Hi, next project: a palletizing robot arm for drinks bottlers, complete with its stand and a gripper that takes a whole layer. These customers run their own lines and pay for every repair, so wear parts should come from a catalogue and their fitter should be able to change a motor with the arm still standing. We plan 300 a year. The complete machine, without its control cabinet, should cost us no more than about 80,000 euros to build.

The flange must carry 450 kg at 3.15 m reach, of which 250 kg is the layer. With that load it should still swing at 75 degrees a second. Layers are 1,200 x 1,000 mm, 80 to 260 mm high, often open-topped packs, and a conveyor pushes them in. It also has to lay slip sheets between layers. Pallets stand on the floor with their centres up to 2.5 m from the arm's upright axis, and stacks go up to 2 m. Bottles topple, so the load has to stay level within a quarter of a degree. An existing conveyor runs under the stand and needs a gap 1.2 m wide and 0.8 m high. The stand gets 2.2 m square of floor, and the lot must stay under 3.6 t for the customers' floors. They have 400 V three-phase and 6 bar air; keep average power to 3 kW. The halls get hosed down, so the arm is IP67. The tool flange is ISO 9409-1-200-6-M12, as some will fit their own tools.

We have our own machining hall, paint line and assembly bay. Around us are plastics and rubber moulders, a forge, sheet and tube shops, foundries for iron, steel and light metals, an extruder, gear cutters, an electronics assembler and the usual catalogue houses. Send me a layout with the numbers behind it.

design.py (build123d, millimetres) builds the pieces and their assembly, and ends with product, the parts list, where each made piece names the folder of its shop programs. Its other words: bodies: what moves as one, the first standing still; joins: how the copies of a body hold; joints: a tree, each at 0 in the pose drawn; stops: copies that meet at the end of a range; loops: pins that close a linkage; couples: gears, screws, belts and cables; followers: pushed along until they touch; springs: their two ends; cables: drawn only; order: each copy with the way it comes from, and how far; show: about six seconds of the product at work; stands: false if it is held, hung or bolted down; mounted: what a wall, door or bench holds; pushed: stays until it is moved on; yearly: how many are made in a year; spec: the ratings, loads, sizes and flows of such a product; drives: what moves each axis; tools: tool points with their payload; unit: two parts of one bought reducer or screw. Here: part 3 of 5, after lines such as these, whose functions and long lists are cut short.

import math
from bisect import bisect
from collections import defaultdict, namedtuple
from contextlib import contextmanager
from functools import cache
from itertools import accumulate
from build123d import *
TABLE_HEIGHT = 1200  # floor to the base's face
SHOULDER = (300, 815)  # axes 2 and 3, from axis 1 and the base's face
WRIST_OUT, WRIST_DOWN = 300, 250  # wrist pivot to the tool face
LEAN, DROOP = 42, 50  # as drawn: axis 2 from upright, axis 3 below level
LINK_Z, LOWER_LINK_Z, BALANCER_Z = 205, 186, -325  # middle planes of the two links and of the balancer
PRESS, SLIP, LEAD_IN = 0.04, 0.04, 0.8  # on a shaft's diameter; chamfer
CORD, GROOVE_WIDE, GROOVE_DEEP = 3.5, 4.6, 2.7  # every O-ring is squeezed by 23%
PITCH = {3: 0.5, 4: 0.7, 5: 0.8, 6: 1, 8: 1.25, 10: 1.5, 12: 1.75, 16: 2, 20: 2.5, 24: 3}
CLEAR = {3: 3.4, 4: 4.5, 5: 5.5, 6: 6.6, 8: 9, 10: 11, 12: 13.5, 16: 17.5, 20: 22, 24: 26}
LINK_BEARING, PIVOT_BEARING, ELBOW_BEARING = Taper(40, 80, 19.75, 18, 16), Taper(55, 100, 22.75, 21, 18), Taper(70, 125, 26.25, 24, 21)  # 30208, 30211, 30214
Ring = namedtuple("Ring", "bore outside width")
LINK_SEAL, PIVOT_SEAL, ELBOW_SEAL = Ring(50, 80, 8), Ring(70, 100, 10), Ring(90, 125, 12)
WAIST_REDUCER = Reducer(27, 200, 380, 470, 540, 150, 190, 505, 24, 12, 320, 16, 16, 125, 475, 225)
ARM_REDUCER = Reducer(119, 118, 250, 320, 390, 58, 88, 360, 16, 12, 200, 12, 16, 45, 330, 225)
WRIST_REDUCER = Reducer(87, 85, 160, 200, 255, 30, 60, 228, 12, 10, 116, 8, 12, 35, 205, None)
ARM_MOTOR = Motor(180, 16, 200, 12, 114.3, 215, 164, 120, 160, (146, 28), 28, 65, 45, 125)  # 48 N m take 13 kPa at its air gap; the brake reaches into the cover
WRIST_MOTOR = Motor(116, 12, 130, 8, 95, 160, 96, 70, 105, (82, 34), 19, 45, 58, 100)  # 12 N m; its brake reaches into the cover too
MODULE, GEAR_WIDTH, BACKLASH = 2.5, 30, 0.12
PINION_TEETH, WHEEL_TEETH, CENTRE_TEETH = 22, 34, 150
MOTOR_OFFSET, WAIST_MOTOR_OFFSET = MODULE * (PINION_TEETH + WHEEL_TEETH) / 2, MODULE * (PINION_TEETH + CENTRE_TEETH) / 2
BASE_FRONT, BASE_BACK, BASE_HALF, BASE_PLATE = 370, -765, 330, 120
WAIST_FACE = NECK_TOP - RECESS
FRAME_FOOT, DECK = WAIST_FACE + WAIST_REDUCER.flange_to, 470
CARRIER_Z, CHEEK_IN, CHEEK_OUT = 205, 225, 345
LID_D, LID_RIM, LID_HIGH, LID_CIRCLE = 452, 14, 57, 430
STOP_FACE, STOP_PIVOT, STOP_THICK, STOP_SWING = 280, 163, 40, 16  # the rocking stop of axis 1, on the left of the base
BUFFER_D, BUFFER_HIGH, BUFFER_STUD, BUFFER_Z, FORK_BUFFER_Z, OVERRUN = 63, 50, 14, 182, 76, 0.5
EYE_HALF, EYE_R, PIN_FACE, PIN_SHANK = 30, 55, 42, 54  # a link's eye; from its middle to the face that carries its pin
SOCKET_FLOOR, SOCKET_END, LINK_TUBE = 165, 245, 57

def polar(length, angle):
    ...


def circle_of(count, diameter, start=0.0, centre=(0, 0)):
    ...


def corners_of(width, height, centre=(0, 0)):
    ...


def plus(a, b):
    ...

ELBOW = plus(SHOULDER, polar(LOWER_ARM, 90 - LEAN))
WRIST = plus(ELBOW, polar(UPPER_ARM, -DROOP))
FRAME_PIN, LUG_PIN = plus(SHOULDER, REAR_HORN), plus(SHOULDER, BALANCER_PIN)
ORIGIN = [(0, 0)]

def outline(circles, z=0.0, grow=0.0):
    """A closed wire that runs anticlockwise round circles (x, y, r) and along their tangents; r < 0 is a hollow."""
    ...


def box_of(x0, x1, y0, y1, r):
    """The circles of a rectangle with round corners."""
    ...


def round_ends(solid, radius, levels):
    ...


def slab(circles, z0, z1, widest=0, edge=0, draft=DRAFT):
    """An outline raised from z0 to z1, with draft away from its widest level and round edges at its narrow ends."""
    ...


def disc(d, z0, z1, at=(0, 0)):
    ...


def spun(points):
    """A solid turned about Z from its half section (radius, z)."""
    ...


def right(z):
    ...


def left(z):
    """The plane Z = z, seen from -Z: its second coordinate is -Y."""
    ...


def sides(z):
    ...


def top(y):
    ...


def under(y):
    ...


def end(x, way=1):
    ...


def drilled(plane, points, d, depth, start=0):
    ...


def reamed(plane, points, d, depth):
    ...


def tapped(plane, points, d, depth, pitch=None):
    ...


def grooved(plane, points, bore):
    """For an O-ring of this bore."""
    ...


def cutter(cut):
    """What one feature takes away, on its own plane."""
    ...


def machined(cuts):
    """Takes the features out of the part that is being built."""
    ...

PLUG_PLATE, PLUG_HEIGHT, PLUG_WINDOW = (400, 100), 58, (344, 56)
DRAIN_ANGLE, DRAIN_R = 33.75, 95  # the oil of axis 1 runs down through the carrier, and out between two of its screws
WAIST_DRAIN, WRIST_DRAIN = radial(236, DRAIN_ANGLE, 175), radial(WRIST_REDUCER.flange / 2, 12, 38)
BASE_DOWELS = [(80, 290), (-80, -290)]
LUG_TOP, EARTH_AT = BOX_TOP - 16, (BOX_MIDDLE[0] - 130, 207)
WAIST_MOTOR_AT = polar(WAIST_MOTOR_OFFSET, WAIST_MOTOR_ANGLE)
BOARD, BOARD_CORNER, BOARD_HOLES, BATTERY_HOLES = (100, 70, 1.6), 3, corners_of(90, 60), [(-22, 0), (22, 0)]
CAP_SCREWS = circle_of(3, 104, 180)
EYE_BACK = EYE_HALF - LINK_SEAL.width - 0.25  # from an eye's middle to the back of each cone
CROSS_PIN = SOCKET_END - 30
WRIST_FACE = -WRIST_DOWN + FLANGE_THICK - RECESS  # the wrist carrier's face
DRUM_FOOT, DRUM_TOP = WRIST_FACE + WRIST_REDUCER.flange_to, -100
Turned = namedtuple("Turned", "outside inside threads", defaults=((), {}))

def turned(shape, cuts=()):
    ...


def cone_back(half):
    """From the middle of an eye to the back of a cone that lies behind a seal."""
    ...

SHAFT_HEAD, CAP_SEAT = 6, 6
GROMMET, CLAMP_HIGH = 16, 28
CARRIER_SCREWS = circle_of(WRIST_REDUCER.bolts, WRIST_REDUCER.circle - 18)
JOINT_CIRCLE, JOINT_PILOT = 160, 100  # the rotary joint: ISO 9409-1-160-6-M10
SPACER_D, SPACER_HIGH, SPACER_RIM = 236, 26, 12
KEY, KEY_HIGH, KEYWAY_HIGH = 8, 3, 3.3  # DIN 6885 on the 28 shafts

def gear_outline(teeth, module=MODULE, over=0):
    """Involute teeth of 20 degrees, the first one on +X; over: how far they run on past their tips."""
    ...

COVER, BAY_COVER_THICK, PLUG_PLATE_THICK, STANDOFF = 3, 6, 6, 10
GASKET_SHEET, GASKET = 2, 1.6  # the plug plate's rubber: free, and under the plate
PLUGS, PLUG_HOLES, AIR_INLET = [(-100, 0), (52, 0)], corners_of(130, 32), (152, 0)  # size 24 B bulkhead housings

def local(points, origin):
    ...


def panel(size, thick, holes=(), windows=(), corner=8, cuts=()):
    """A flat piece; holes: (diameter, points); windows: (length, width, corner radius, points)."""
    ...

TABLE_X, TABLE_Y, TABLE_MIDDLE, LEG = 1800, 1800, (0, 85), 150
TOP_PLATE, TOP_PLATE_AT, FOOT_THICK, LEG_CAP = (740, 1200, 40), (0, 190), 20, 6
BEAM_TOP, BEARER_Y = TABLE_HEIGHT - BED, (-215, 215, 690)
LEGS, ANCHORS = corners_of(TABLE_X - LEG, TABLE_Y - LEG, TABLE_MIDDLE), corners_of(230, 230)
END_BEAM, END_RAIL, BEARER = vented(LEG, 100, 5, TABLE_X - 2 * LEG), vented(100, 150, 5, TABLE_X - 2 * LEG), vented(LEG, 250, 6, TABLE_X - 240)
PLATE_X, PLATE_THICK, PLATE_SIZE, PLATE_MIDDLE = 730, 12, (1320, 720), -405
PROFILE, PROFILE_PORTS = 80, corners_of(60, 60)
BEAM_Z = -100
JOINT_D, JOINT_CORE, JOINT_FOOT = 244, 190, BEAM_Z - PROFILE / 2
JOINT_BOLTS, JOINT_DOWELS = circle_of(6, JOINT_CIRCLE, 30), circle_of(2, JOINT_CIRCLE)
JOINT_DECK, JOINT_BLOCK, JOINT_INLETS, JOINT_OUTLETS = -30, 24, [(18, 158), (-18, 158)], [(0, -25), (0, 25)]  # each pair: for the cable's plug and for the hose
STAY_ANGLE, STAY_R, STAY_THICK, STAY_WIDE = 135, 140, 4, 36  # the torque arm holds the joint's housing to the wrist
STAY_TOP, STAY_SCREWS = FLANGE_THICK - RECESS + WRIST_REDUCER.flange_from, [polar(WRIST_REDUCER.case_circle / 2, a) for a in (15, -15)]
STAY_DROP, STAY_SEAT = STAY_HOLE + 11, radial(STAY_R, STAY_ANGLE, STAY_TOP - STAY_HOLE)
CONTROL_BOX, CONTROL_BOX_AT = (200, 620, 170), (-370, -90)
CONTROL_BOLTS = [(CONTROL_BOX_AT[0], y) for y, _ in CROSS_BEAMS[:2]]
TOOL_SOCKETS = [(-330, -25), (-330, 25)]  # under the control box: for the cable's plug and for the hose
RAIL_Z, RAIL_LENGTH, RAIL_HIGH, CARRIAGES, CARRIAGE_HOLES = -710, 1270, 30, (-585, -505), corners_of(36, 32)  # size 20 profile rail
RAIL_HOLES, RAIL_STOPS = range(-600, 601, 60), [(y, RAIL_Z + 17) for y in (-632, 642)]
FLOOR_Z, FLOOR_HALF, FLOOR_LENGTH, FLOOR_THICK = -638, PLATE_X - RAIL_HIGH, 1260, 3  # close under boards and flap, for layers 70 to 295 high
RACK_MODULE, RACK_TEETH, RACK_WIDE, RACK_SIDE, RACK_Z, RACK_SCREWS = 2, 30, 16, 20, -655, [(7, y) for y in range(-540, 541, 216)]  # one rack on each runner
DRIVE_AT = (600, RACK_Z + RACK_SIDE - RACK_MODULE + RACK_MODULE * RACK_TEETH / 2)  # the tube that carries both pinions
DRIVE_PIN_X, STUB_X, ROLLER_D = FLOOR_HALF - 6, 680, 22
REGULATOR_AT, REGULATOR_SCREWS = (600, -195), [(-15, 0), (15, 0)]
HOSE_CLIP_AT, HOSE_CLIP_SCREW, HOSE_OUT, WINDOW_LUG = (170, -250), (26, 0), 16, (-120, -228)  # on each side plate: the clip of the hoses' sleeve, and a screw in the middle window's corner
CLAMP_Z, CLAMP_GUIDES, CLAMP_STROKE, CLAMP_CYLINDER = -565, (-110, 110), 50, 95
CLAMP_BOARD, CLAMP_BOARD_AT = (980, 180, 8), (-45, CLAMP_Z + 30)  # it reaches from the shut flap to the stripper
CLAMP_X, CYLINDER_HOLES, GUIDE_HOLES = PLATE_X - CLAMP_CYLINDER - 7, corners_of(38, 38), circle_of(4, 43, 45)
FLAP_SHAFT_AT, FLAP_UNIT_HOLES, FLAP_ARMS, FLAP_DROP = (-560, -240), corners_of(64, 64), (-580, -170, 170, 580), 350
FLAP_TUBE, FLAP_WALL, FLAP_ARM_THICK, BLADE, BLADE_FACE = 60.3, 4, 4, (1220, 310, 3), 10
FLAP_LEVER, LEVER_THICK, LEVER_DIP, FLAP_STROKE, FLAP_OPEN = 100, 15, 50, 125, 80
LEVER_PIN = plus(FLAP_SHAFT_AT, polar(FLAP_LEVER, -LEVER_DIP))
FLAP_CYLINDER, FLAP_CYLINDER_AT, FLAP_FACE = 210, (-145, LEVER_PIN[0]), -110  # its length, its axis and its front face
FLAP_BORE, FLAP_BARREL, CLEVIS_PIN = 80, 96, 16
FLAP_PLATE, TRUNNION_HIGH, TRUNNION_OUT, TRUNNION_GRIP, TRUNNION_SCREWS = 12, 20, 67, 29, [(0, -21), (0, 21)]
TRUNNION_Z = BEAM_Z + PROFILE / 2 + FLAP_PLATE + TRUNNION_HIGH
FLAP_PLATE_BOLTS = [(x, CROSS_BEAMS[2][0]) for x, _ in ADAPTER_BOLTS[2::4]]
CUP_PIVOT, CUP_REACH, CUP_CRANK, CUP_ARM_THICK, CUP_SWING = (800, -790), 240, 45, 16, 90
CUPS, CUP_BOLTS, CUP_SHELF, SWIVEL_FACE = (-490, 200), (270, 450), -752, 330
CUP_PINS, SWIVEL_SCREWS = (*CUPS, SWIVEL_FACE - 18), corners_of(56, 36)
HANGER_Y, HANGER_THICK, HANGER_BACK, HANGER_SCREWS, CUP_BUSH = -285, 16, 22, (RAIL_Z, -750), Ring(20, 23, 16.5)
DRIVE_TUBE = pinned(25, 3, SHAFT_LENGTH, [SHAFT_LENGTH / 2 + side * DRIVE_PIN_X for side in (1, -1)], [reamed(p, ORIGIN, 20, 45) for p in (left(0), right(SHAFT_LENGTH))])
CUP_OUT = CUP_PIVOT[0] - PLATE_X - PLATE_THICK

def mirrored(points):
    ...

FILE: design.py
def make_clamp_board():
    return panel(CLAMP_BOARD[:2], CLAMP_BOARD[2], [(CLEAR[8], local([(y, CLAMP_Z) for y in (0, *CLAMP_GUIDES)], CLAMP_BOARD_AT))], corner=20)


FLAP_PLATE_AT = (FLAP_CYLINDER_AT[0], -516)
TRUNNION_BLOCKS = [plus(FLAP_CYLINDER_AT, (side * TRUNNION_OUT, 0)) for side in (1, -1)]
CYLINDER_PLATE_CUTS = [tapped(right(FLAP_PLATE), local([plus(at, p) for at in TRUNNION_BLOCKS for p in TRUNNION_SCREWS], FLAP_PLATE_AT), 10, FLAP_PLATE + 4)]


def make_cylinder_plate(cuts=CYLINDER_PLATE_CUTS):
    return panel((190, 216), FLAP_PLATE, [(CLEAR[10], local(FLAP_PLATE_BOLTS, FLAP_PLATE_AT))], [(113, 130, 4, local([FLAP_CYLINDER_AT], FLAP_PLATE_AT))], cuts=cuts)


def make_flap_arm():
    edge = BLADE_FACE - BLADE[2]
    with BuildPart() as part:
        with BuildSketch():
            Polygon((-36, 0), (edge - 14, 4 - FLAP_DROP), (edge, 4 - FLAP_DROP), (edge, 0), align=None)
            Circle(38)
            Circle(FLAP_TUBE / 2 + 0.15, mode=Mode.SUBTRACT)
        extrude(amount=FLAP_ARM_THICK)
    return part.part


def make_flap_blade():
    """It lies on the layer's side of the arms."""
    return panel(BLADE[:2], BLADE[2], windows=[(350, 160, 25, mirrored([(375, 35)])), (280, 160, 25, [(0, 35)])], corner=20)


FLAP_LEVER_CUTS = [drilled(right(LEVER_THICK), [(FLAP_LEVER, 0)], CLEVIS_PIN + 0.25, LEVER_THICK + 1)]


def make_flap_lever(cuts=FLAP_LEVER_CUTS):
    """It is cranked round the clevis"""
    with BuildPart() as part:
        with BuildSketch():
            add(Face(outline([(FLAP_LEVER, 0, 18), (62, 22, -18), (0, 0, 39), (58, -20, 20)])))
            Circle(FLAP_TUBE / 2 + 0.15, mode=Mode.SUBTRACT)
        extrude(amount=LEVER_THICK)
        machined(cuts)
    return part.part


CUP_SEAT = Plane((CUP_CRANK + 10, -CUP_REACH, CUP_ARM_THICK / 2), x_dir=(0, 1, 0), z_dir=(1, 0, 0))
CUP_ARM_CUTS = [reamed(right(CUP_ARM_THICK), ORIGIN, CUP_BUSH.bore, CUP_ARM_THICK + 2), drilled(end(-20, -1), [(0, CUP_ARM_THICK / 2)], 6, 52), tapped(CUP_SEAT, ORIGIN, 8, 23)]
CUP_HANGER_CUTS = [reamed(right(HANGER_THICK), [(CUP_OUT, CUP_PIVOT[1])], CUP_BUSH.outside, HANGER_THICK + 2),
                   drilled(end(0, -1), [(-z, HANGER_THICK / 2) for z in HANGER_SCREWS], CLEAR[8], HANGER_BACK + 1)]


def make_cup_arm(cuts=CUP_ARM_CUTS):
    with BuildPart() as part:
        extrude(Face(outline([(0, 0, 20), (CUP_CRANK - 30, -62, -20), (CUP_CRANK, -CUP_REACH - 12, 10), (CUP_CRANK, -50, 10)])), CUP_ARM_THICK, dir=(0, 0, 1))
        machined(cuts)
    return part.part


def make_cup_hanger(cuts=CUP_HANGER_CUTS):
    """X out from the side plate."""
    z, head = CUP_PIVOT[1], HANGER_SCREWS[0] + 12
    with BuildPart() as part:
        with BuildSketch():
            Polygon((0, head), (0, z + 20), (30, z - 12), (CUP_OUT, z - 12), (CUP_OUT, z + 12), (HANGER_BACK, z + 24), (HANGER_BACK, head), align=None)
            with Locations((CUP_OUT, z)):
                Circle(20)
        extrude(amount=HANGER_THICK)
        machined(cuts)
    return part.part


# ================================================================ Bought parts
FLIP = Rot(180, 0, 0)
CAP_HEAD = {3: (5.5, 2.5), 4: (7, 3), 5: (8.5, 4), 6: (10, 5), 8: (13, 6), 10: (16, 8), 12: (18, 10), 16: (24, 14), 20: (30, 17)}  # diameter, key
HEXAGON = {6: (10, 5.2), 10: (16, 8.4), 16: (24, 14.8), 20: (30, 12.5), 24: (36, 15)}  # across flats, height of nut or head


def hexagon(across_flats, z0, z1):
    return Solid.extrude(Face(Wire.make_polygon([(*p, z0) for p in circle_of(6, across_flats / math.cos(math.pi / 6))])), (0, 0, z1 - z0))


def block(size, at=(0, 0, 0)):
    """A box that stands on `at`."""
    return Solid.make_box(*size, Plane((at[0] - size[0] / 2, at[1] - size[1] / 2, at[2])))


def unit(solids, holes=()):
    with BuildPart() as part:
        add(solids)
        if holes:
            add(holes, mode=Mode.SUBTRACT)
    return part.part


def tapped_holes(d, points, z0, z1):
    return [{"male": False, "d": d, "pitch": PITCH[d], "from": [*p, z0], "to": [*p, z1]} for p in points]


def one_thread(male, d, pitch, z0, z1):
    return [{"male": male, "d": d, "pitch": pitch, "from": [0, 0, z0], "to": [0, 0, z1]}]


@cache
def make_cap_screw(d, length):  # ISO 4762
    return unit([disc(d, -length, 0), disc(CAP_HEAD[d][0], 0, d)], [hexagon(CAP_HEAD[d][1], 0.45 * d, d)])


@cache
def make_button_screw(d, length):  # ISO 7380
    return unit([spun([(0, -length), (d / 2, -length), (d / 2, 0), (0.875 * d, 0), (0.8 * d, 0.22 * d), (0.38 * d, 0.55 * d), (0, 0.55 * d)])], [hexagon(0.6 * d, 0.2 * d, d)])


def make_flange_screw(d, length):  # ISO 7380-2
    return unit([make_button_screw(d, length), disc(2.25 * d, 0, 0.18 * d)])


def make_hex_bolt(d, length):  # ISO 4017
    return unit([disc(d, -length, 0), hexagon(HEXAGON[d][0], 0, HEXAGON[d][1])])


def make_nut(d):  # ISO 7040
    across_flats, high = HEXAGON[d]
    return unit([hexagon(across_flats, 0, high), spun([(0, high), (0.47 * across_flats, high), (0.4 * across_flats, high + 0.3 * d), (0, high + 0.3 * d)])], [disc(d, 0, 2 * d)])


def make_thin_nut(d):  # ISO 4035
    return unit([hexagon(HEXAGON[d][0], 0, d / 2)], [disc(d, 0, d)])


def make_ring(bore, outside, width):
    return unit([disc(outside, 0, width)], [disc(bore, 0, width)])


def make_pin(d, length):
    return turned(Turned([(d, length)]))


def make_diamond_pin(d, length):
    """Its upper half is relieved along X, so that it only sets the angle."""
    return unit([turned(Turned([(d + PRESS, length / 2 - 1), (0.975 * d, length / 2 + 1)]))], [block((d, d, length), (x, 0, length / 2 - 1)) for x in (0.72 * d, -0.72 * d)])


def make_stud(d, length):
    return unit([disc(d, -length, 0)])


def make_o_ring(bore):
    with BuildPart() as part:
        Torus((bore + CORD) / 2, CORD / 2)
    return part.part


def make_lock_nut(nut):
    return unit([disc(nut.outside, 0, nut.width)], [disc(nut.bore, 0, nut.width), *(block((6, 6, nut.width), (*p, 0)) for p in circle_of(4, nut.outside))])


def make_seal(seal):
    r0, r1, w = seal.bore / 2, seal.outside / 2, seal.width
    return unit([spun([(r0, 1), (r0 + 3, 1), (r0 + 3, w - 2.5), (r1 - 2.5, w - 2.5), (r1 - 2.5, 0), (r1, 0), (r1, w), (r0 + 1, w), (r0, w - 2)])])


def make_wiper(ring):
    r0, r1, w = ring.bore / 2, ring.outside / 2, ring.width
    return unit([spun([(r0 + 2, 0), (r1, 0), (r1, w), (r0 + 2.5, w), (r0 + 0.8, w + 3), (r0 - 0.2, w + 3), (r0 - 0.2, w + 1.5), (r0 + 2, w - 3)])])


def raceway(b, z):
    """Radius of a cup's track."""
    return 0.385 * b.outside + 0.115 * b.bore - 1.5 + 0.22 * z


def make_cup(b):
    return unit([spun([(raceway(b, 0), 0), (b.outside / 2 - 1, 0), ((b.outside + PRESS) / 2, 1), ((b.outside + PRESS) / 2, b.cup), (raceway(b, b.cup), b.cup)])])


def make_cone(b):
    """The inner ring with its rollers, which are drawn as their envelope"""
    z, rib = b.width - b.cone, 0.19 * b.outside + 0.31 * b.bore
    return unit([spun([(b.bore / 2, z), (rib - 3, z), (rib - 3, z + 1), (raceway(b, z + 1) - 0.04, z + 1), (raceway(b, b.cup) - 0.04, b.cup), (rib, b.cup + 1), (rib, b.width), (b.bore / 2 + 1, b.width), (b.bore / 2, b.width - 1)])])


def make_ball_race(b, inner):
    """One ring of a ball bearing. The balls go with the outer one, and so do the two O-rings by which it grips its seat and still floats."""
    mean, ball = (b.bore + b.outside) / 2, 0.3 * (b.outside - b.bore)
    if inner:
        return unit([disc(mean - 0.6 * ball, 0, b.width)], [disc(b.bore, 0, b.width), Solid.make_torus(mean / 2, ball / 2 + 0.04, Plane((0, 0, b.width / 2)))])
    ring = disc(b.outside - SLIP / 2, 0, b.width) - disc(mean + 0.6 * ball, 0, b.width)
    cords = [spun(corners_of(1, 2, ((b.outside + PRESS - 1) / 2, z))) for z in (4, b.width - 4)]
    return unit([ring, *cords, *(Solid.make_sphere(ball / 2).moved(Rot(0, 0, 30 * k + 15) * Pos(mean / 2, 0, b.width / 2) * Rot(0, 90, 0)) for k in range(12))])


# ---- Servo motors: the flange's face is z = 0, the shaft points to -z
GEAR_PROUD, RESOLVER_D, RESOLVER_HIGH = 0.5, 56, 20
Plug = namedtuple("Plug", "thread pitch outside length")  # keyed round connectors with a coupling nut
M40_PLUG, M23_PLUG, M17_PLUG = Plug(40, 1.5, 46, 80), Plug(23, 1, 27, 60), Plug(17, 1, 21, 50)
SOCKET_OUT, PLUG_GRIP = 20, 12


def motor_body(m, z0, z1, inset=0):
    half, flat = m.square / 2 - 4 - inset, m.circle / 2 - m.screw - 1 - inset
    short = flat * math.sqrt(2) - half
    corners = [(half, -short), (half, short), (short, half), (-short, half), (-half, short), (-half, -short), (-short, -half), (short, -half)]
    return Solid.extrude(Face(outline([(x * (1 - 6 / half), y * (1 - 6 / half), 6) for x, y in corners], z0)), (0, 0, z1 - z0))


def motor_levels(m):
    """Where the front bearing, the stator, the rear bearing and the brake begin."""
    return tuple(accumulate((2, 22, m.stack + 7, 16)))


def brake_back(m):
    return motor_levels(m)[3] + m.brake[1]


def motor_bearing(m):
    return Ring(m.shaft + 7, 2 * m.shaft + 16, 15)


def cover_screws(m):
    return circle_of(4, m.circle - 2 * m.screw - 14, 45)


def socket_side(m):
    return m.square / 2 - 4 + (40 if m is WRIST_MOTOR else 0)


def sockets(m):
    """For power and for the resolver, on the cover's -Y side: x, plug."""
    return [(-26, M40_PLUG), (26, M17_PLUG)] if m is ARM_MOTOR else [(-17, M23_PLUG), (19, M17_PLUG)]


def make_plug(p):
    """The cable leaves it toward +z."""
    r = p.outside / 2
    return unit([spun([(0, 0), (r, 0), (r, 22), (r - 2, 23), (r - 2, p.length - 12), (r - 4, p.length), (0, p.length)])], [disc(p.thread, 0, PLUG_GRIP)])


def make_motor_housing(m):
    front, stator, rear, brake = motor_levels(m)
    flange = Solid.extrude(Face(outline(box_of(-m.square / 2, m.square / 2, -m.square / 2, m.square / 2, 12))), (0, 0, m.flange))
    return unit([flange, motor_body(m, 1, m.length), disc(m.spigot - SLIP, -4, 0)],
                [disc(m.shaft + 8, -4, front), disc(motor_bearing(m).outside, front, brake), disc(m.stator, stator - 6, rear - 1), disc(m.brake[0] + 4, brake, m.length),
                 *(disc(CLEAR[m.screw], 0, m.flange, p) for p in circle_of(4, m.circle, 45)), *(disc(4, m.length - 12, m.length, p) for p in cover_screws(m))])


def make_motor_stator(m):
    _, z0, rear, _ = motor_levels(m)
    slots = [block(((m.stator - m.rotor) / 4, m.rotor / 9, rear), ((m.stator + m.rotor) / 4 - 2, 0, 0)).moved(Rot(0, 0, 30 * k)) for k in range(12)]
    return unit([disc(m.stator, z0, z0 + m.stack)], [disc(m.rotor + 2, 0, rear), *slots])


def shaft_key(d, z0, z1):
    return block((2 * KEY_HIGH, KEY if d > 22 else 6, z1 - z0), (d / 2, 0, z0))


def end_thread(m):
    """Size, mouth and floor of the hole in a motor's shaft; a gear stands proud of the shaft, so that its screw clamps it."""
    return (10, GEAR_PROUD - m.shaft_end, 22 - m.shaft_end) if m is ARM_MOTOR else (6, -m.shaft_end, 16 - m.shaft_end)


def make_motor_rotor(m):
    z0, back, (_, tip, _) = motor_levels(m)[1], brake_back(m), end_thread(m)
    shoulder = GEAR_WIDTH - m.shaft_end
    return unit([disc(m.shaft - SLIP / 2 * (m is ARM_MOTOR), tip, shoulder), disc(motor_bearing(m).bore, shoulder, back - 1), disc(m.rotor, z0 + 2, z0 + m.stack - 2), disc(16, back - 1, back + RESOLVER_HIGH),
                 shaft_key(m.shaft, 2 - m.shaft_end, shoulder - 2)], [disc(*end_thread(m))])


def make_motor_bearing(m):
    b = motor_bearing(m)
    return make_ring(b.bore + 0.06, b.outside, b.width)


def make_motor_brake(m):
    z = motor_levels(m)[3]
    return unit([disc(m.brake[0], z, brake_back(m))], [disc(motor_bearing(m).bore + 1, z, brake_back(m)), spun(corners_of(16, 5, (m.brake[0] / 2, z + 9)))])


def make_resolver(m):
    z = brake_back(m)
    return unit([disc(RESOLVER_D, z, z + RESOLVER_HIGH)], [disc(17, z, z + RESOLVER_HIGH)])


def make_motor_cover(m):
    z, side = m.length + m.cover / 2, socket_side(m)
    with BuildPart() as part:
        add(round_ends(motor_body(m, m.length, m.length + m.cover), 5, [m.length + m.cover]))
        if m is WRIST_MOTOR:  # its terminal box
            add(slab(box_of(-34, 34, -side, -46, 4), m.length + 1, m.length + m.cover - 1, m.length, 4, 0))
        add([disc(p.thread, side - 1, side + SOCKET_OUT, (x, z)).moved(under(0).location) for x, p in sockets(m)])
        add(disc(m.circle - 2 * m.screw - 26, m.length, m.length + m.cover - 4), mode=Mode.SUBTRACT)
        add([s for p in cover_screws(m) for s in (disc(CLEAR[4], m.length, m.length + 40, p), disc(8, m.length + 40, m.length + m.cover, p))], mode=Mode.SUBTRACT)
    return part.part


# ---- Cycloidal reducers: the carrier's face is z = 0; the discs' lobes are left off
THROW, SPIGOT_PLAY = 0.7, 0.14


def reducer_room(r):
    """Lower and upper end of the discs' room, and the outside of the main bearings."""
    return round(0.36 * r.length), round(0.68 * r.length), round(0.4 * r.carrier + 0.6 * r.case)


def carrier_holes(r):
    return CARRIER_SCREWS if r is WRIST_REDUCER else circle_of(r.bolts, r.circle)


def case_seat(r):
    """The face of the case's flange that lies on the casting."""
    return left(r.flange_from) if r is ARM_REDUCER else right(r.flange_to)


def case_drain(r):
    return [drilled(WRIST_DRAIN, ORIGIN, 6, 43), tapped(WRIST_DRAIN, ORIGIN, 10, 12, 1)] if r is WRIST_REDUCER else []


def make_reducer_case(r):
    z0, z1, race = reducer_room(r)
    with BuildPart() as part:
        add([disc(r.case - SPIGOT_PLAY, 12, r.length), disc(r.flange, r.flange_from, r.flange_to)])
        add([disc(r.carrier + 0.3, 0, 18), disc(race, 18, z0), disc(r.carrier + 12, z0, z1), disc(race, z1, r.length)], mode=Mode.SUBTRACT)
        add([disc(CLEAR[r.case_screw], r.flange_from, r.flange_to, p) for p in circle_of(r.case_screws, r.case_circle)], mode=Mode.SUBTRACT)
        add([disc(8, z0 + 1, z1 - 1, p) for p in circle_of(28, r.carrier + 12, 5)])  # the ring of pins
        machined([grooved(case_seat(r), ORIGIN, r.case_ring), *case_drain(r)])
    return part.part

def make_reducer_carrier(r):
    z0, z1, _ = reducer_room(r)
    if r is ARM_REDUCER:
        holes = [s for p in carrier_holes(r) for s in (disc(CLEAR[r.bolt], 0, r.length - 17, p), disc(26, r.length - 17, r.length, p))]
    else:
        holes = [disc(r.bolt, 0, 2 * r.bolt, p) for p in carrier_holes(r)]
    holes += [cutter(grooved(left(0), ORIGIN, r.carrier_ring)).moved(FLIP)] if r.carrier_ring else []
    holes += [disc(12, 0, z0, polar(DRAIN_R, DRAIN_ANGLE))] if r is WAIST_REDUCER else []
    return unit([disc(r.carrier - SPIGOT_PLAY, 0, 12), disc(r.carrier - SLIP, 12, z0), disc(r.carrier - SLIP, z1, r.length), *(disc(r.bolt + 10, z0, z1, p) for p in circle_of(r.bolts, r.circle))], [disc(r.shaft + 0.1, 0, r.length), *holes])


def make_cycloid_disc(r):
    z0, z1, _ = reducer_room(r)
    return unit([disc(r.carrier + 2, 0, (z1 - z0 - 1) / 2)], [disc(r.shaft + 18, 0, z1), *(disc(r.bolt + 11.4, 0, z1, p) for p in circle_of(r.bolts, r.circle))])


def make_main_bearing(r):
    z0, _, race = reducer_room(r)
    return make_ring(r.carrier + 0.06, race, z0 - 18)


def make_reducer_input(r):
    z0, z1, _ = reducer_room(r)
    cams = [disc(r.shaft + 14, z0 + 1, (z0 + z1) / 2, (THROW, 0)), disc(r.shaft + 14, (z0 + z1) / 2, z1 - 1, (-THROW, 0))]
    if r is WAIST_REDUCER:  # hollow, with its centre gear
        z = DECK - ARM_MOTOR.shaft_end + 2 - WAIST_FACE
        return unit([disc(r.shaft, 8, z), *cams, Solid.extrude(gear_outline(CENTRE_TEETH), (0, 0, GEAR_WIDTH - 4)).moved(Pos(0, 0, z))], [disc(98, 0, z + GEAR_WIDTH)])
    if r is ARM_REDUCER:
        return unit([disc(r.shaft, 8, WHEEL_AT), *cams, disc(ARM_MOTOR.shaft - SLIP / 2, WHEEL_AT, INPUT_TIP), shaft_key(ARM_MOTOR.shaft, WHEEL_AT + 2, WHEEL_AT + GEAR_WIDTH - 2)], [disc(10, INPUT_TIP - 22, INPUT_TIP)])
    z = DRUM_TOP - WRIST_MOTOR.shaft_end - WRIST_FACE
    return unit([disc(r.shaft, 8, z + GEAR_WIDTH), *cams], [disc(11, 0, z - 8), disc(CLEAR[6], 0, z), disc(WRIST_MOTOR.shaft + SLIP, z, z + GEAR_WIDTH), shaft_key(WRIST_MOTOR.shaft + 0.4, z, z + GEAR_WIDTH)])


WHEEL_AT = CHEEK_OUT + LID_HIGH - ARM_MOTOR.shaft_end - CARRIER_Z
INPUT_TIP = WHEEL_AT + GEAR_WIDTH - GEAR_PROUD


# ---- Fittings and electrics
LANES = list(zip((10, 10, 12, 14, 14, 14, 6), circle_of(7, 48)))  # the harness in axis 1: diameter, place
BAY_LANES = [(6, polar(9, -36 - 72 * k)) for k in range(5)]


def make_oil_plug():  # DIN 908 M24 x 1.5 on its ring
    return unit([disc(24, -12, 0), disc(29, 0, 6)], [hexagon(12, -1.5, 6)])


def make_taper_plug(d, length):  # DIN 906
    return unit([disc(d, -length, 0)], [hexagon(d / 2, -length / 2, 0)])


def make_membrane_vent():
    return unit([disc(12, -10, 0), hexagon(17, 0, 4), round_ends(disc(16, 4, 7), 1.5, [7])], [disc(6, -10, 3)])


def make_buffer():
    return unit([disc(12, -BUFFER_STUD, 0), round_ends(disc(BUFFER_D, 0, BUFFER_HIGH), 5, [BUFFER_HIGH])])


def make_grommet(hole, lanes):
    """Drawn free: its hole squeezes it onto the cables."""
    return unit([disc(1.05 * hole, 0, GROMMET)], [disc(d, 0, GROMMET, at) for d, at in lanes])


def make_earth_terminal():
    return unit([disc(12, 0, 1.5), block((16, 6, 1.5), (-8, 0, 0)), block((8, 6, 5), (-14, 0, 0))], [disc(6.4, 0, 2)])


def make_socket():
    return unit([block((140, 43, 5)), block((120, 43, 29)), block((108, 34, 22), (0, 0, -22))], [block((111, 35, 18), (0, 0, 11)), *(disc(CLEAR[4], 0, 5, p) for p in PLUG_HOLES)])


def make_air_inlet():
    return unit([disc(16, -24, 0), hexagon(22, 0, 8), disc(18, 8, 24)], [disc(10, -24, 24)])


def make_button():
    return unit([disc(16, -COVER - 24, 0), disc(20, 0, 2), disc(12, 2, 5)])


def make_button_nut():
    return unit([hexagon(19, 0, 3)], [disc(16, 0, 3)])


def make_standoff(male):
    """M3, with a stud below or tapped through."""
    return unit([hexagon(5.5, 0, STANDOFF), *[disc(3, -6, 0)] * male], [disc(3, 3 * male, STANDOFF)])


def make_battery():
    return unit([block((52, 12, 2)), block((36, 30, 28))], [disc(CLEAR[3], 0, 2, p) for p in BATTERY_HOLES])


# ---- Gripper
def make_control_box():
    w, length, high = CONTROL_BOX
    return unit([slab(box_of(-w / 2, w / 2, -length / 2, length / 2, 6), 0, high - 16, 0, 0, 0), slab(box_of(-w / 2 - 2, w / 2 + 2, -length / 2 - 2, length / 2 + 2, 8), high - 16, high, 0, 3, 0),
                 *line_sockets(local(TOOL_SOCKETS, CONTROL_BOX_AT), -SOCKET_OUT)],
                [disc(10, 0, 24, p) for p in local(CONTROL_BOLTS, CONTROL_BOX_AT)])


def make_rail():
    return unit([block((RAIL_LENGTH, 20, 17.5))], [*(block((RAIL_LENGTH, 5, 5), (0, y, 8)) for y in (10, -10)), *(s for x in RAIL_HOLES for s in (disc(6, 0, 9, (x, 0)), disc(9.5, 9, 18, (x, 0))))])


def make_carriage():
    body = block((77.5, 44, RAIL_HIGH - 4.6), (0, 0, 4.6)) - block((78, 20.1, 17.6))
    return unit([body, *(block((77.5, 4.9, 4.9), (0, y, 8.05)) for y in (10, -10))], [disc(5, RAIL_HIGH - 8, RAIL_HIGH, p) for p in CARRIAGE_HOLES])


def make_rack():
    """Teeth toward +X, with a gap where the pinion stands."""
    pitch, root, lean = math.pi * RACK_MODULE, RACK_SIDE - 2.25 * RACK_MODULE, math.tan(math.radians(20))
    gaps = [y for k in range(-200, 10) if abs(y := DRIVE_AT[0] + k * pitch) < FLOOR_LENGTH / 2 - 4]
    wide, narrow = pitch / 4 + BACKLASH / 2 + RACK_MODULE * lean, pitch / 4 + BACKLASH / 2 - 1.25 * RACK_MODULE * lean
    teeth = [p for y in gaps for p in ((RACK_SIDE, y - wide), (root, y - narrow), (root, y + narrow), (RACK_SIDE, y + wide))]
    with BuildPart() as part:
        extrude(Face(Wire.make_polygon([(0, -FLOOR_LENGTH / 2), (RACK_SIDE, -FLOOR_LENGTH / 2), *teeth, (RACK_SIDE, FLOOR_LENGTH / 2), (0, FLOOR_LENGTH / 2)])), RACK_WIDE, dir=(0, 0, 1))
        add([disc(5, 0, RACK_WIDE, p) for p in RACK_SCREWS], mode=Mode.SUBTRACT)
    return part.part


def cross_hole(z):
    return disc(6, -30, 30, (0, z)).moved(end(0).location)


def make_rack_pinion():
    """Its cross pin lies on z = 0, and one tooth points to -Y."""
    teeth = Solid.extrude(gear_outline(RACK_TEETH, RACK_MODULE), (0, 0, RACK_WIDE)).moved(Pos(0, 0, 8) * Rot(0, 0, -90))
    return unit([teeth, disc(40, -8, 8)], [disc(DRIVE_TUBE.section["d"] + SLIP, -8, 8 + RACK_WIDE), cross_hole(0)])


WORM_AXIS = (50, 110)


def make_gearmotor():
    upright = top(0).location * Pos(WORM_AXIS[0], -WORM_AXIS[1])
    return unit([slab(box_of(-43, 43, -43, 43, 11), 0, 18, 0, 2, 0), disc(70, 18, 70), slab(box_of(-48, 92, -50, 72, 24), 70, 150, 110, 6, 0),
                 *(s.moved(upright) for s in (disc(140, 70, 100), round_ends(disc(132, 100, 325), 12, [325]), block((76, 36, 95), (0, -72, 160))))],
                [disc(20.1, 0, 140), *(disc(10, 0, 18, p) for p in FLAP_UNIT_HOLES)])


def make_gearmotor_shaft():
    outside = PLATE_X + PLATE_THICK
    return unit([disc(20 - SLIP, STUB_X - outside, 139)], [cross_hole(DRIVE_PIN_X - outside)])


def make_roller_stud():
    """Its collar is eccentric, which sets the mesh; drawn at mid throw"""
    return unit([disc(10, -PLATE_THICK - 14, 28), disc(12 - SLIP, 0.5 - PLATE_THICK, 0), hexagon(17, 0, 15)])


def make_swivel():
    """The shaft leaves it at z = 0; its top lies on +Y."""
    half = CUP_SHELF - CUP_PIVOT[1]
    return unit([slab(box_of(-56, 56, -half, half, 5), -60, 0, 0, 2, 0)], [disc(14.1, -50, 0), *(disc(6, half - 12, half, (x, 30 + z)).moved(top(0).location) for x, z in SWIVEL_SCREWS)])


def make_swivel_shaft():
    return unit([disc(14 - SLIP, -49, 30)], [cross_hole(SWIVEL_FACE - CUP_PINS[2])])


def make_cup_bush():
    return unit([disc(CUP_BUSH.outside + PRESS, 1.5 - CUP_BUSH.width, 0), disc(30, 0, 1.5)], [disc(CUP_BUSH.bore + 0.1, -CUP_BUSH.width, 2)])


def make_regulator():
    return unit([block((50, 50, 50)), round_ends(disc(50, 50, 75), 3, [75]),
                 *(round_ends(disc(d, y0, y1, (0, -25)), 6, [tip]).moved(top(0).location) for d, y0, y1, tip in ((34, 25, 50, 50), (42, -135, -25, -135)))],
                [disc(6, 0, 14, p) for p in REGULATOR_SCREWS])


def line_sockets(points, z):
    return [disc(d, z, z + SOCKET_OUT, p) for d, p in zip((M23_PLUG.thread, 18), points)]


JOINT_HOUSING_CUTS = [tapped(STAY_SEAT, ORIGIN, 8, 16)]


def make_joint_housing():
    """Like the rotor, it is drawn from the tool face; its rings, brushes and seals are left out"""
    z = JOINT_DECK - JOINT_BLOCK
    with BuildPart() as part:
        add([disc(JOINT_D, JOINT_FOOT + 4, JOINT_DECK), block((76, 64, JOINT_BLOCK), (0, 140, z)), *line_sockets(JOINT_INLETS, JOINT_DECK)])
        add(block((24, STAY_WIDE, JOINT_BLOCK), (STAY_R - 12, 0, z)).moved(Rot(0, 0, STAY_ANGLE)))
        add(disc(JOINT_CORE + 0.1, JOINT_FOOT, JOINT_DECK), mode=Mode.SUBTRACT)
        machined(JOINT_HOUSING_CUTS)
    return part.part


def make_joint_rotor():
    face = -SPACER_HIGH
    return unit([disc(JOINT_CORE, JOINT_FOOT, face), disc(JOINT_PILOT - SLIP, face, face + 5), *line_sockets(JOINT_OUTLETS, JOINT_FOOT - SOCKET_OUT),
                 disc(JOINT_CORE + 10, JOINT_FOOT, JOINT_FOOT + 3.9), disc(JOINT_CORE + 10, JOINT_DECK + 0.1, face)],
                [*(disc(CLEAR[10], JOINT_FOOT, face, p) for p in JOINT_BOLTS), *(disc(10, JOINT_FOOT, JOINT_FOOT + 15, p) for p in JOINT_DOWELS), disc(10, face - 15, face, JOINT_DOWELS[0])])


def make_hose_clip():
    """The sleeve runs along Y."""
    round_it = lambda d: disc(d, -9, 9, (0, -HOSE_OUT)).moved(top(0).location)
    return unit([round_it(28), block((38, 18, 6), (17, 0, 0))], [round_it(22), disc(CLEAR[8], 0, 6, HOSE_CLIP_SCREW)])


def make_guide_bush():  # LMK20L
    return unit([disc(32, -72, 0), block((42, 42, 8))], [disc(20.06, -72, 8), *(disc(CLEAR[5], 0, 8, p) for p in GUIDE_HOLES)])


def make_flange_unit():  # UCF204
    return unit([slab(box_of(-43, 43, -43, 43, 11), 0, 12, 0, 2, 0), slab([(0, 0, 31)], 10, 25.5, 0, 3, 8)], [disc(30, 0, 26), *(disc(12, 0, 12, p) for p in FLAP_UNIT_HOLES)])


GRUB_AT = 29.3


def make_insert_ring():
    return unit([disc(29.9, 2.3, 33.3)], [disc(20, 0, 34), disc(6, 0, 16, (0, GRUB_AT)).moved(end(0, -1).location)])


def make_clamp_cylinder():
    """40 bore; the front face is z = 0 and the rod points to +z."""
    return unit([slab(box_of(-27, 27, -27, 27, 6), -CLAMP_CYLINDER, 0, 0, 0, 0)],
                [disc(16.1, -20, 0), disc(40.1, -32 - CLAMP_STROKE, -20), *(disc(6, z, z + 16, p) for p in CYLINDER_HOLES for z in (-16, -CLAMP_CYLINDER))])


def make_clamp_piston():
    return unit([disc(40, -32 - CLAMP_STROKE, -20 - CLAMP_STROKE), disc(16, -21 - CLAMP_STROKE, 7)], [disc(8, -9, 7)])


CLEVIS = 4 * CLEVIS_PIN  # from its pin to its end
ROD_SHOULDER = FLAP_FACE - LEVER_PIN[1] - CLEVIS


def make_flap_cylinder():
    """A round barrel and four tie rods between square caps, and a trunnion to ISO 15552 MT4."""
    half, trunnion, cap = FLAP_BARREL / 2, FLAP_FACE - TRUNNION_Z, 30
    return unit([disc(FLAP_BORE + 7, -FLAP_CYLINDER, 0), *(slab(box_of(-half, half, -half, half, 12), z, z + cap, z, 0, 0) for z in (-cap, -FLAP_CYLINDER)),
                 *(disc(10, -FLAP_CYLINDER, 0, p) for p in corners_of(72, 72)), block((110, 110, 28), (0, 0, trunnion - 14)), disc(20, -75, 75, (0, trunnion)).moved(end(0).location)],
                [disc(25.1, -cap, 0), disc(FLAP_BORE + 0.1, -cap - 20 - FLAP_STROKE, -cap)])


def make_flap_piston():
    return unit([disc(FLAP_BORE, -50, -30), disc(25, -31, ROD_SHOULDER), disc(CLEVIS_PIN, 0, ROD_SHOULDER + 28)])


def make_trunnion_block():
    high = 2 * TRUNNION_HIGH
    return unit([block((23, 65, high))], [disc(20.1, -12, 12, (0, TRUNNION_HIGH)).moved(end(0).location),
                                          *(s for p in TRUNNION_SCREWS for s in (disc(CLEAR[10], 0, TRUNNION_GRIP, p), disc(18, TRUNNION_GRIP, high, p)))])


def make_clevis():
    """Its pin lies along X through the origin; the shank points to +z."""
    d, tip = CLEVIS_PIN, 19
    return unit([block((2 * d, 2 * d, CLEVIS + tip), (0, 0, -tip))], [block((d, 2 * d, 2 * d + tip), (0, 0, -tip)), disc(d, 2 * d, CLEVIS), disc(d + 0.1, -d, d).moved(end(0).location)])


def make_clevis_pin():
    return unit([disc(22, -4, 0), disc(CLEVIS_PIN, 0, 32.4), disc(12, 32.4, 33.8), disc(CLEVIS_PIN, 33.8, 38)])


def make_clevis_clip():  # DIN 6799 12
    return unit([disc(23, 0, 1.3)], [disc(12, 0, 2), block((12, 10.4, 2), (6, 0, 0))])


def make_suction_cup():
    """Its hose enters the hexagon from +X; the bellows are drawn free"""
    bellows = [(0, 16), (16, 16), (28, 26), (18, 35), (30, 48), (28, 48), (15, 35), (25, 26), (15, 19), (0, 19)]
    return unit([disc(8, -12, 0), hexagon(22, 0, 16).moved(Rot(0, 0, 30)), spun(bellows)], [disc(6, 5, 20), disc(6, 0, 12, (0, 9)).moved(end(0).location)])


# ================================================================ Places of the copies, in the order of assembly
ARM = Plane((0, 0, TABLE_HEIGHT), x_dir=(0, -1, 0), z_dir=(-1, 0, 0)).location
WORLD = Location()
places, bodies, joins, order = defaultdict(list), defaultdict(list), [], [[]]


def link_at(point, angle=0, z=0):
    return ARM * Pos(*point, z) * Rot(0, 0, angle)


def on(place, plane, point=(0, 0), turn=0):
    return place * plane.location * Pos(*point) * Rot(0, 0, turn)


def facing(origin, x_dir, z_dir):
    return Plane(origin, x_dir=x_dir, z_dir=z_dir).location


def spot(place, *point):
    return [round(c, 3) for c in (place * Pos(*point) if point else place).position]


def heading(place, *way):
    return [round(c, 5) + 0 for c in ((place * Pos(*way)).position - place.position).normalized()]


BASE = on(ARM, top(0))
LOWER_PLACE, CRANK_PLACE, UPPER_PLACE = link_at(SHOULDER, 90 - LEAN), link_at(SHOULDER, -DROOP), link_at(ELBOW, -DROOP)
BRACKET_PLACE, WRIST_PLACE = link_at(ELBOW), link_at(WRIST)
BALANCER_PLACE = link_at(ELBOW, math.degrees(math.atan2(LUG_PIN[1] - ELBOW[1], LUG_PIN[0] - ELBOW[0])), BALANCER_Z)
BALANCER_AXIS = on(BALANCER_PLACE, end(0))
TOOL = on(WRIST_PLACE, top(-WRIST_DOWN), (WRIST_OUT, 0))
GRIPPER = Pos(TOOL.position)
FLAP_PIN = GRIPPER * Pos(*FLAP_CYLINDER_AT, LEVER_PIN[1])
STAY = GRIPPER * Pos(0, 0, STAY_TOP) * Rot(0, 0, STAY_ANGLE)
# Where the gripper's cable and hose are plugged in: on the rotary joint, under it, and under the control box
LINE_ENDS = [[GRIPPER * Pos(*inlet, JOINT_DECK), GRIPPER * Pos(*outlet, JOINT_FOOT) * FLIP, GRIPPER * Pos(*socket, BEAM_Z + PROFILE / 2) * FLIP]
             for inlet, outlet, socket in zip(JOINT_INLETS, JOINT_OUTLETS, TOOL_SOCKETS)]
HANDS = ((1, "left"), (-1, "right"))
UNDER_THE_FLAP = [0, -1400, 0]  # the way into the gripper by its open side
PLUG_FACE = on(BASE, end(BASE_BACK - GASKET - PLUG_PLATE_THICK, -1), (0, PLUG_HEIGHT))
EARTH_PLACE = BASE * Pos(*EARTH_AT, LUG_TOP)
STOP_PLACE = on(BASE, top(STOP_FACE), (0, -STOP_PIVOT))
MOTOR_PLACES = {"waist": BASE * Pos(*WAIST_MOTOR_AT, DECK),
                "shoulder": on(link_at(SHOULDER), right(CHEEK_OUT + LID_HIGH), (MOTOR_OFFSET, 0)),
                "elbow": on(link_at(SHOULDER), left(-CHEEK_OUT - LID_HIGH), (MOTOR_OFFSET, 0), 180),
                "flange": on(WRIST_PLACE, top(DRUM_TOP), (WRIST_OUT, 0), 180)}


def new_copy(name, body, place, **held):
    """Gives a copy its place, its body and its joins (press="Base-1"), and returns its name."""
    places[name].append(place)
    copy = f"{name}-{len(places[name])}"
    bodies[body].append(copy)
    joins.extend([copy, other, how] for how, others in held.items() for other in ([others] if isinstance(others, str) else others))
    return copy


def step(copies, way, travel, before=None):
    """They come from `travel` along the Z axis of `way`, and from `before` to there; the first thing on the bench has no travel."""
    moves = {"from": heading(way, 0, 0, travel), "travel": abs(travel)} if travel else {}
    order[-1].append({"put": copies, **({"path": [[c * abs(travel) for c in moves["from"]], before]} if before else moves)})


def put(name, body, place, travel=0, points=ORIGIN, way=None, before=None, **held):
    copies = [new_copy(name, body, place * Pos(*p), **held) for p in points]
    step(copies, way or place, travel, before)
    return copies[0] if len(copies) == 1 else copies


def screw(name, body, place, points=ORIGIN):
    put(name, body, place, int(name.rpartition("x")[2]) + 2, points)


@contextmanager
def group(name, way, travel, before=None):
    order.append([])
    yield
    order[0].append({"group": name, "steps": order.pop()})
    step(["@" + name], way, travel, before)


def fit_cross_pin(body, place, *held):
    """Along the X axis of place; slotted, it grips by its spring; drawn solid"""
    put("Spring pin 6x40", body, on(place, end(-20)), 50, press=list(held))


def fit_dowels(size, body, place, points, host):
    """A round pin and, opposite, a relieved one."""
    put(f"Dowel {size}", body, place, 30, points[:1], press=host)
    put(f"Diamond pin {size}", body, place * Pos(*points[1]) * Rot(0, 0, math.degrees(math.atan2(points[1][1], points[1][0]))), 30, press=host)


def fit_taper(name, bearing, place, housing, outer, inner, travel):
    """place: the back of the cone, which slides on its h6 seat and is drawn at the same size"""
    place = place * Pos(0, 0, -bearing.width)
    step([new_copy(f"{name} cup", outer, place, press=housing), new_copy(f"{name} cone", inner, place)], place, travel)


def fit_pivot_bearings(place, half, housing, outer, inner, sealed=(0, 1)):
    for plane in sides(cone_back(half)):
        fit_taper("Pivot bearing", PIVOT_BEARING, on(place, plane), housing, outer, inner, 40)
    for side in sealed:
        put("Pivot seal", outer, on(place, sides(half - PIVOT_SEAL.width)[side]), 15, press=housing)


def fit_fork_shaft(name, place, half, fork, housing, body):
    put(f"{name} shaft", body, on(place, left(fork + SHAFT_HEAD)), -2 * fork - 20, press=housing)
    put(f"{name} sleeve", body, on(place, left(-cone_back(half))), fork - half + 30)
    put("Pivot nut", body, on(place, left(-fork - 1)), 20)
    put("Pivot cap", body, on(place, left(-fork)), 20)
    screw("Cap screw M6x16", body, on(place, left(-fork - 6)), CAP_SCREWS)


def press_link_pin(place, body, host):
    """place, here and below: the middle of an eye, with the nut on its +Z side."""
    put("Link pin", body, place * Pos(0, 0, -PIN_FACE - PIN_SHANK), 60, press=host)


def fit_link_bearings(place, eye, outer, inner):
    for plane in sides(EYE_BACK):
        fit_taper("Link bearing", LINK_BEARING, on(place, plane), eye, outer, inner, 35)
    put("Link seal", outer, on(place, left(LINK_SEAL.width - EYE_HALF)), 15, press=eye)
    return place, eye, outer, inner


def close_eye(place, eye, outer, inner):
    put("Link nut", inner, place * Pos(0, 0, EYE_BACK), 15)
    put("Link cap", outer, place * Pos(0, 0, EYE_HALF - CAP_SEAT), 15, press=eye)


def fit_link(body, place, length, ends):
    """ends: (turn about the link, body of the pin). Gives the two eyes, to be closed once they are on their pins."""
    tube, eyes = put(f"{body.capitalize()} tube", body, on(place, end(SOCKET_FLOOR + 1))), []
    for at, (turn, inner) in zip((place, place * Pos(length, 0) * Rot(0, 0, 180)), ends):
        eye = put("Link eye", body, at, -90, way=on(at, end(0)), glue=tube)
        put("Spring pin 10x70", body, at * Pos(CROSS_PIN, 0, -35), 80, press=[eye, tube])  # slotted, it grips by its spring; drawn solid
        eyes.append(fit_link_bearings(at * Rot(turn, 0, 0), eye, body, inner))
    return eyes


def fit_o_ring(bore, body, face, travel=20):
    """face: of the piece that has the groove."""
    put(f"O-ring {bore}x{CORD}", body, face * Pos(0, 0, -GROOVE_DEEP / 2), travel)


def fit_gear(name, body, place):
    """place: the shoulder of its keyed shaft."""
    put(name, body, place, GEAR_WIDTH + 5)
    put("Gear washer 11x34", body, place * Pos(0, 0, GEAR_WIDTH), 10)
    screw("Gear screw M10x20", body, place * Pos(0, 0, GEAR_WIDTH + 3))


def fit_tie_bars(name, bar, body, place, points, host):
    put(name, body, place * Pos(0, 0, -bar.length / 2), bar.length + 10, points, glue=host)


def fit_reducer(name, r, case, carrier, shaft, travel):
    """case, carrier, shaft: (body, place)."""
    (body, place), (z0, z1, _) = carrier, reducer_room(r)
    with group(f"{shaft[0]} reducer", place, travel):
        step([new_copy(f"{name} case", *case), new_copy(f"{name} carrier", *carrier), new_copy(f"{name} input", *shaft),
              *(new_copy(f"{name} disc", body, place * Pos(x, 0, z)) for x, z in ((THROW, z0), (-THROW, (z0 + z1 + 1) / 2))),
              *(new_copy(f"{name} main bearing", case[0], case[1] * Pos(0, 0, z)) for z in (18, z1))], place, 0)
        fit_o_ring(r.case_ring, case[0], on(case[1], case_seat(r)), 70)
        if r.carrier_ring:
            fit_o_ring(r.carrier_ring, body, place * FLIP)


def plug_place(axis, m, which):
    return on(MOTOR_PLACES[axis], under(PLUG_GRIP - SOCKET_OUT - socket_side(m)), (sockets(m)[which][0], m.length + m.cover / 2))


def fit_motor(name, m, axis, body, turn):
    """turn: of the rotor on the motor, so that its key or its pinion meets the mate."""
    place, rotor = MOTOR_PLACES[axis], MOTOR_PLACES[axis] * Rot(0, 0, turn)
    front, _, rear, _ = motor_levels(m)
    fit_o_ring(m.ring, body, place)
    with group(f"{axis} motor", place, m.shaft_end + 10):
        shaft = new_copy(f"{name} rotor", f"{axis} rotor", rotor)
        step([*(new_copy(f"{name} {part}", body, place) for part in ("housing", "stator", "brake", "resolver", "cover")), shaft,
              *(new_copy(f"{name} bearing", body, place * Pos(0, 0, z)) for z in (front, rear))], place, 0)
        screw("Cap screw M4x50", body, place * Pos(0, 0, m.length + 40), cover_screws(m))
        if m is ARM_MOTOR:
            fit_gear("Motor pinion", f"{axis} rotor", on(rotor, left(GEAR_WIDTH - m.shaft_end)))
    screw("Cap screw M12x30" if m is ARM_MOTOR else "Cap screw M8x25", body, place * Pos(0, 0, m.flange), circle_of(4, m.circle, 45))
    for which, (_, plug) in enumerate(sockets(m)):
        put(f"Plug M{plug.thread}", body, plug_place(axis, m, which), 20)


def weld_table():
    feet = put("Foot plate", "stand", WORLD, 0, LEGS)
    legs = [put("Table leg", "stand", Pos(x, y, FOOT_THICK) * Rot(0, 0, 180 * (x > 0)), 30, weld=foot) for (x, y), foot in zip(LEGS, feet)]
    for at, leg in zip(LEGS, legs):
        put("Leg cap", "stand", Pos(*at, BEAM_TOP - LEG_CAP), 20, weld=leg)
    long = []
    for side, pair in ((1, legs[:2]), (-1, legs[2:])):
        for name, z in (("Side rail", BEAM_TOP - 205), ("Side beam", BEAM_TOP - 60)):
            place = facing((side * (TABLE_X / 2 - 60), LEGS[0][1] + LEG / 2, z), (-side, 0, 0), (0, 1, 0))
            long.append(put(name, "stand", place, 270, way=WORLD, weld=pair))
    for side, y, pair in ((-1, LEGS[0][1], legs[::3]), (1, LEGS[1][1], legs[1:3])):
        for name, z in (("End rail", BEAM_TOP - 175), ("End beam", BEAM_TOP - 50)):
            put(name, "stand", facing((LEG - TABLE_X / 2, y, z), (0, -side, 0), (1, 0, 0)), 270, way=WORLD, weld=pair)
    bearers = [put("Bearer", "stand", facing((-BEARER.length / 2, y, BEAM_TOP - 125), (0, 1, 0), (1, 0, 0)), 270, way=WORLD, weld=long) for y in BEARER_Y]
    plate = put("Top plate", "stand", Pos(*TOP_PLATE_AT, BEAM_TOP), 30, weld=bearers)
    fit_dowels("20x40", "stand", BASE * Pos(0, 0, -20), BASE_DOWELS, plate)
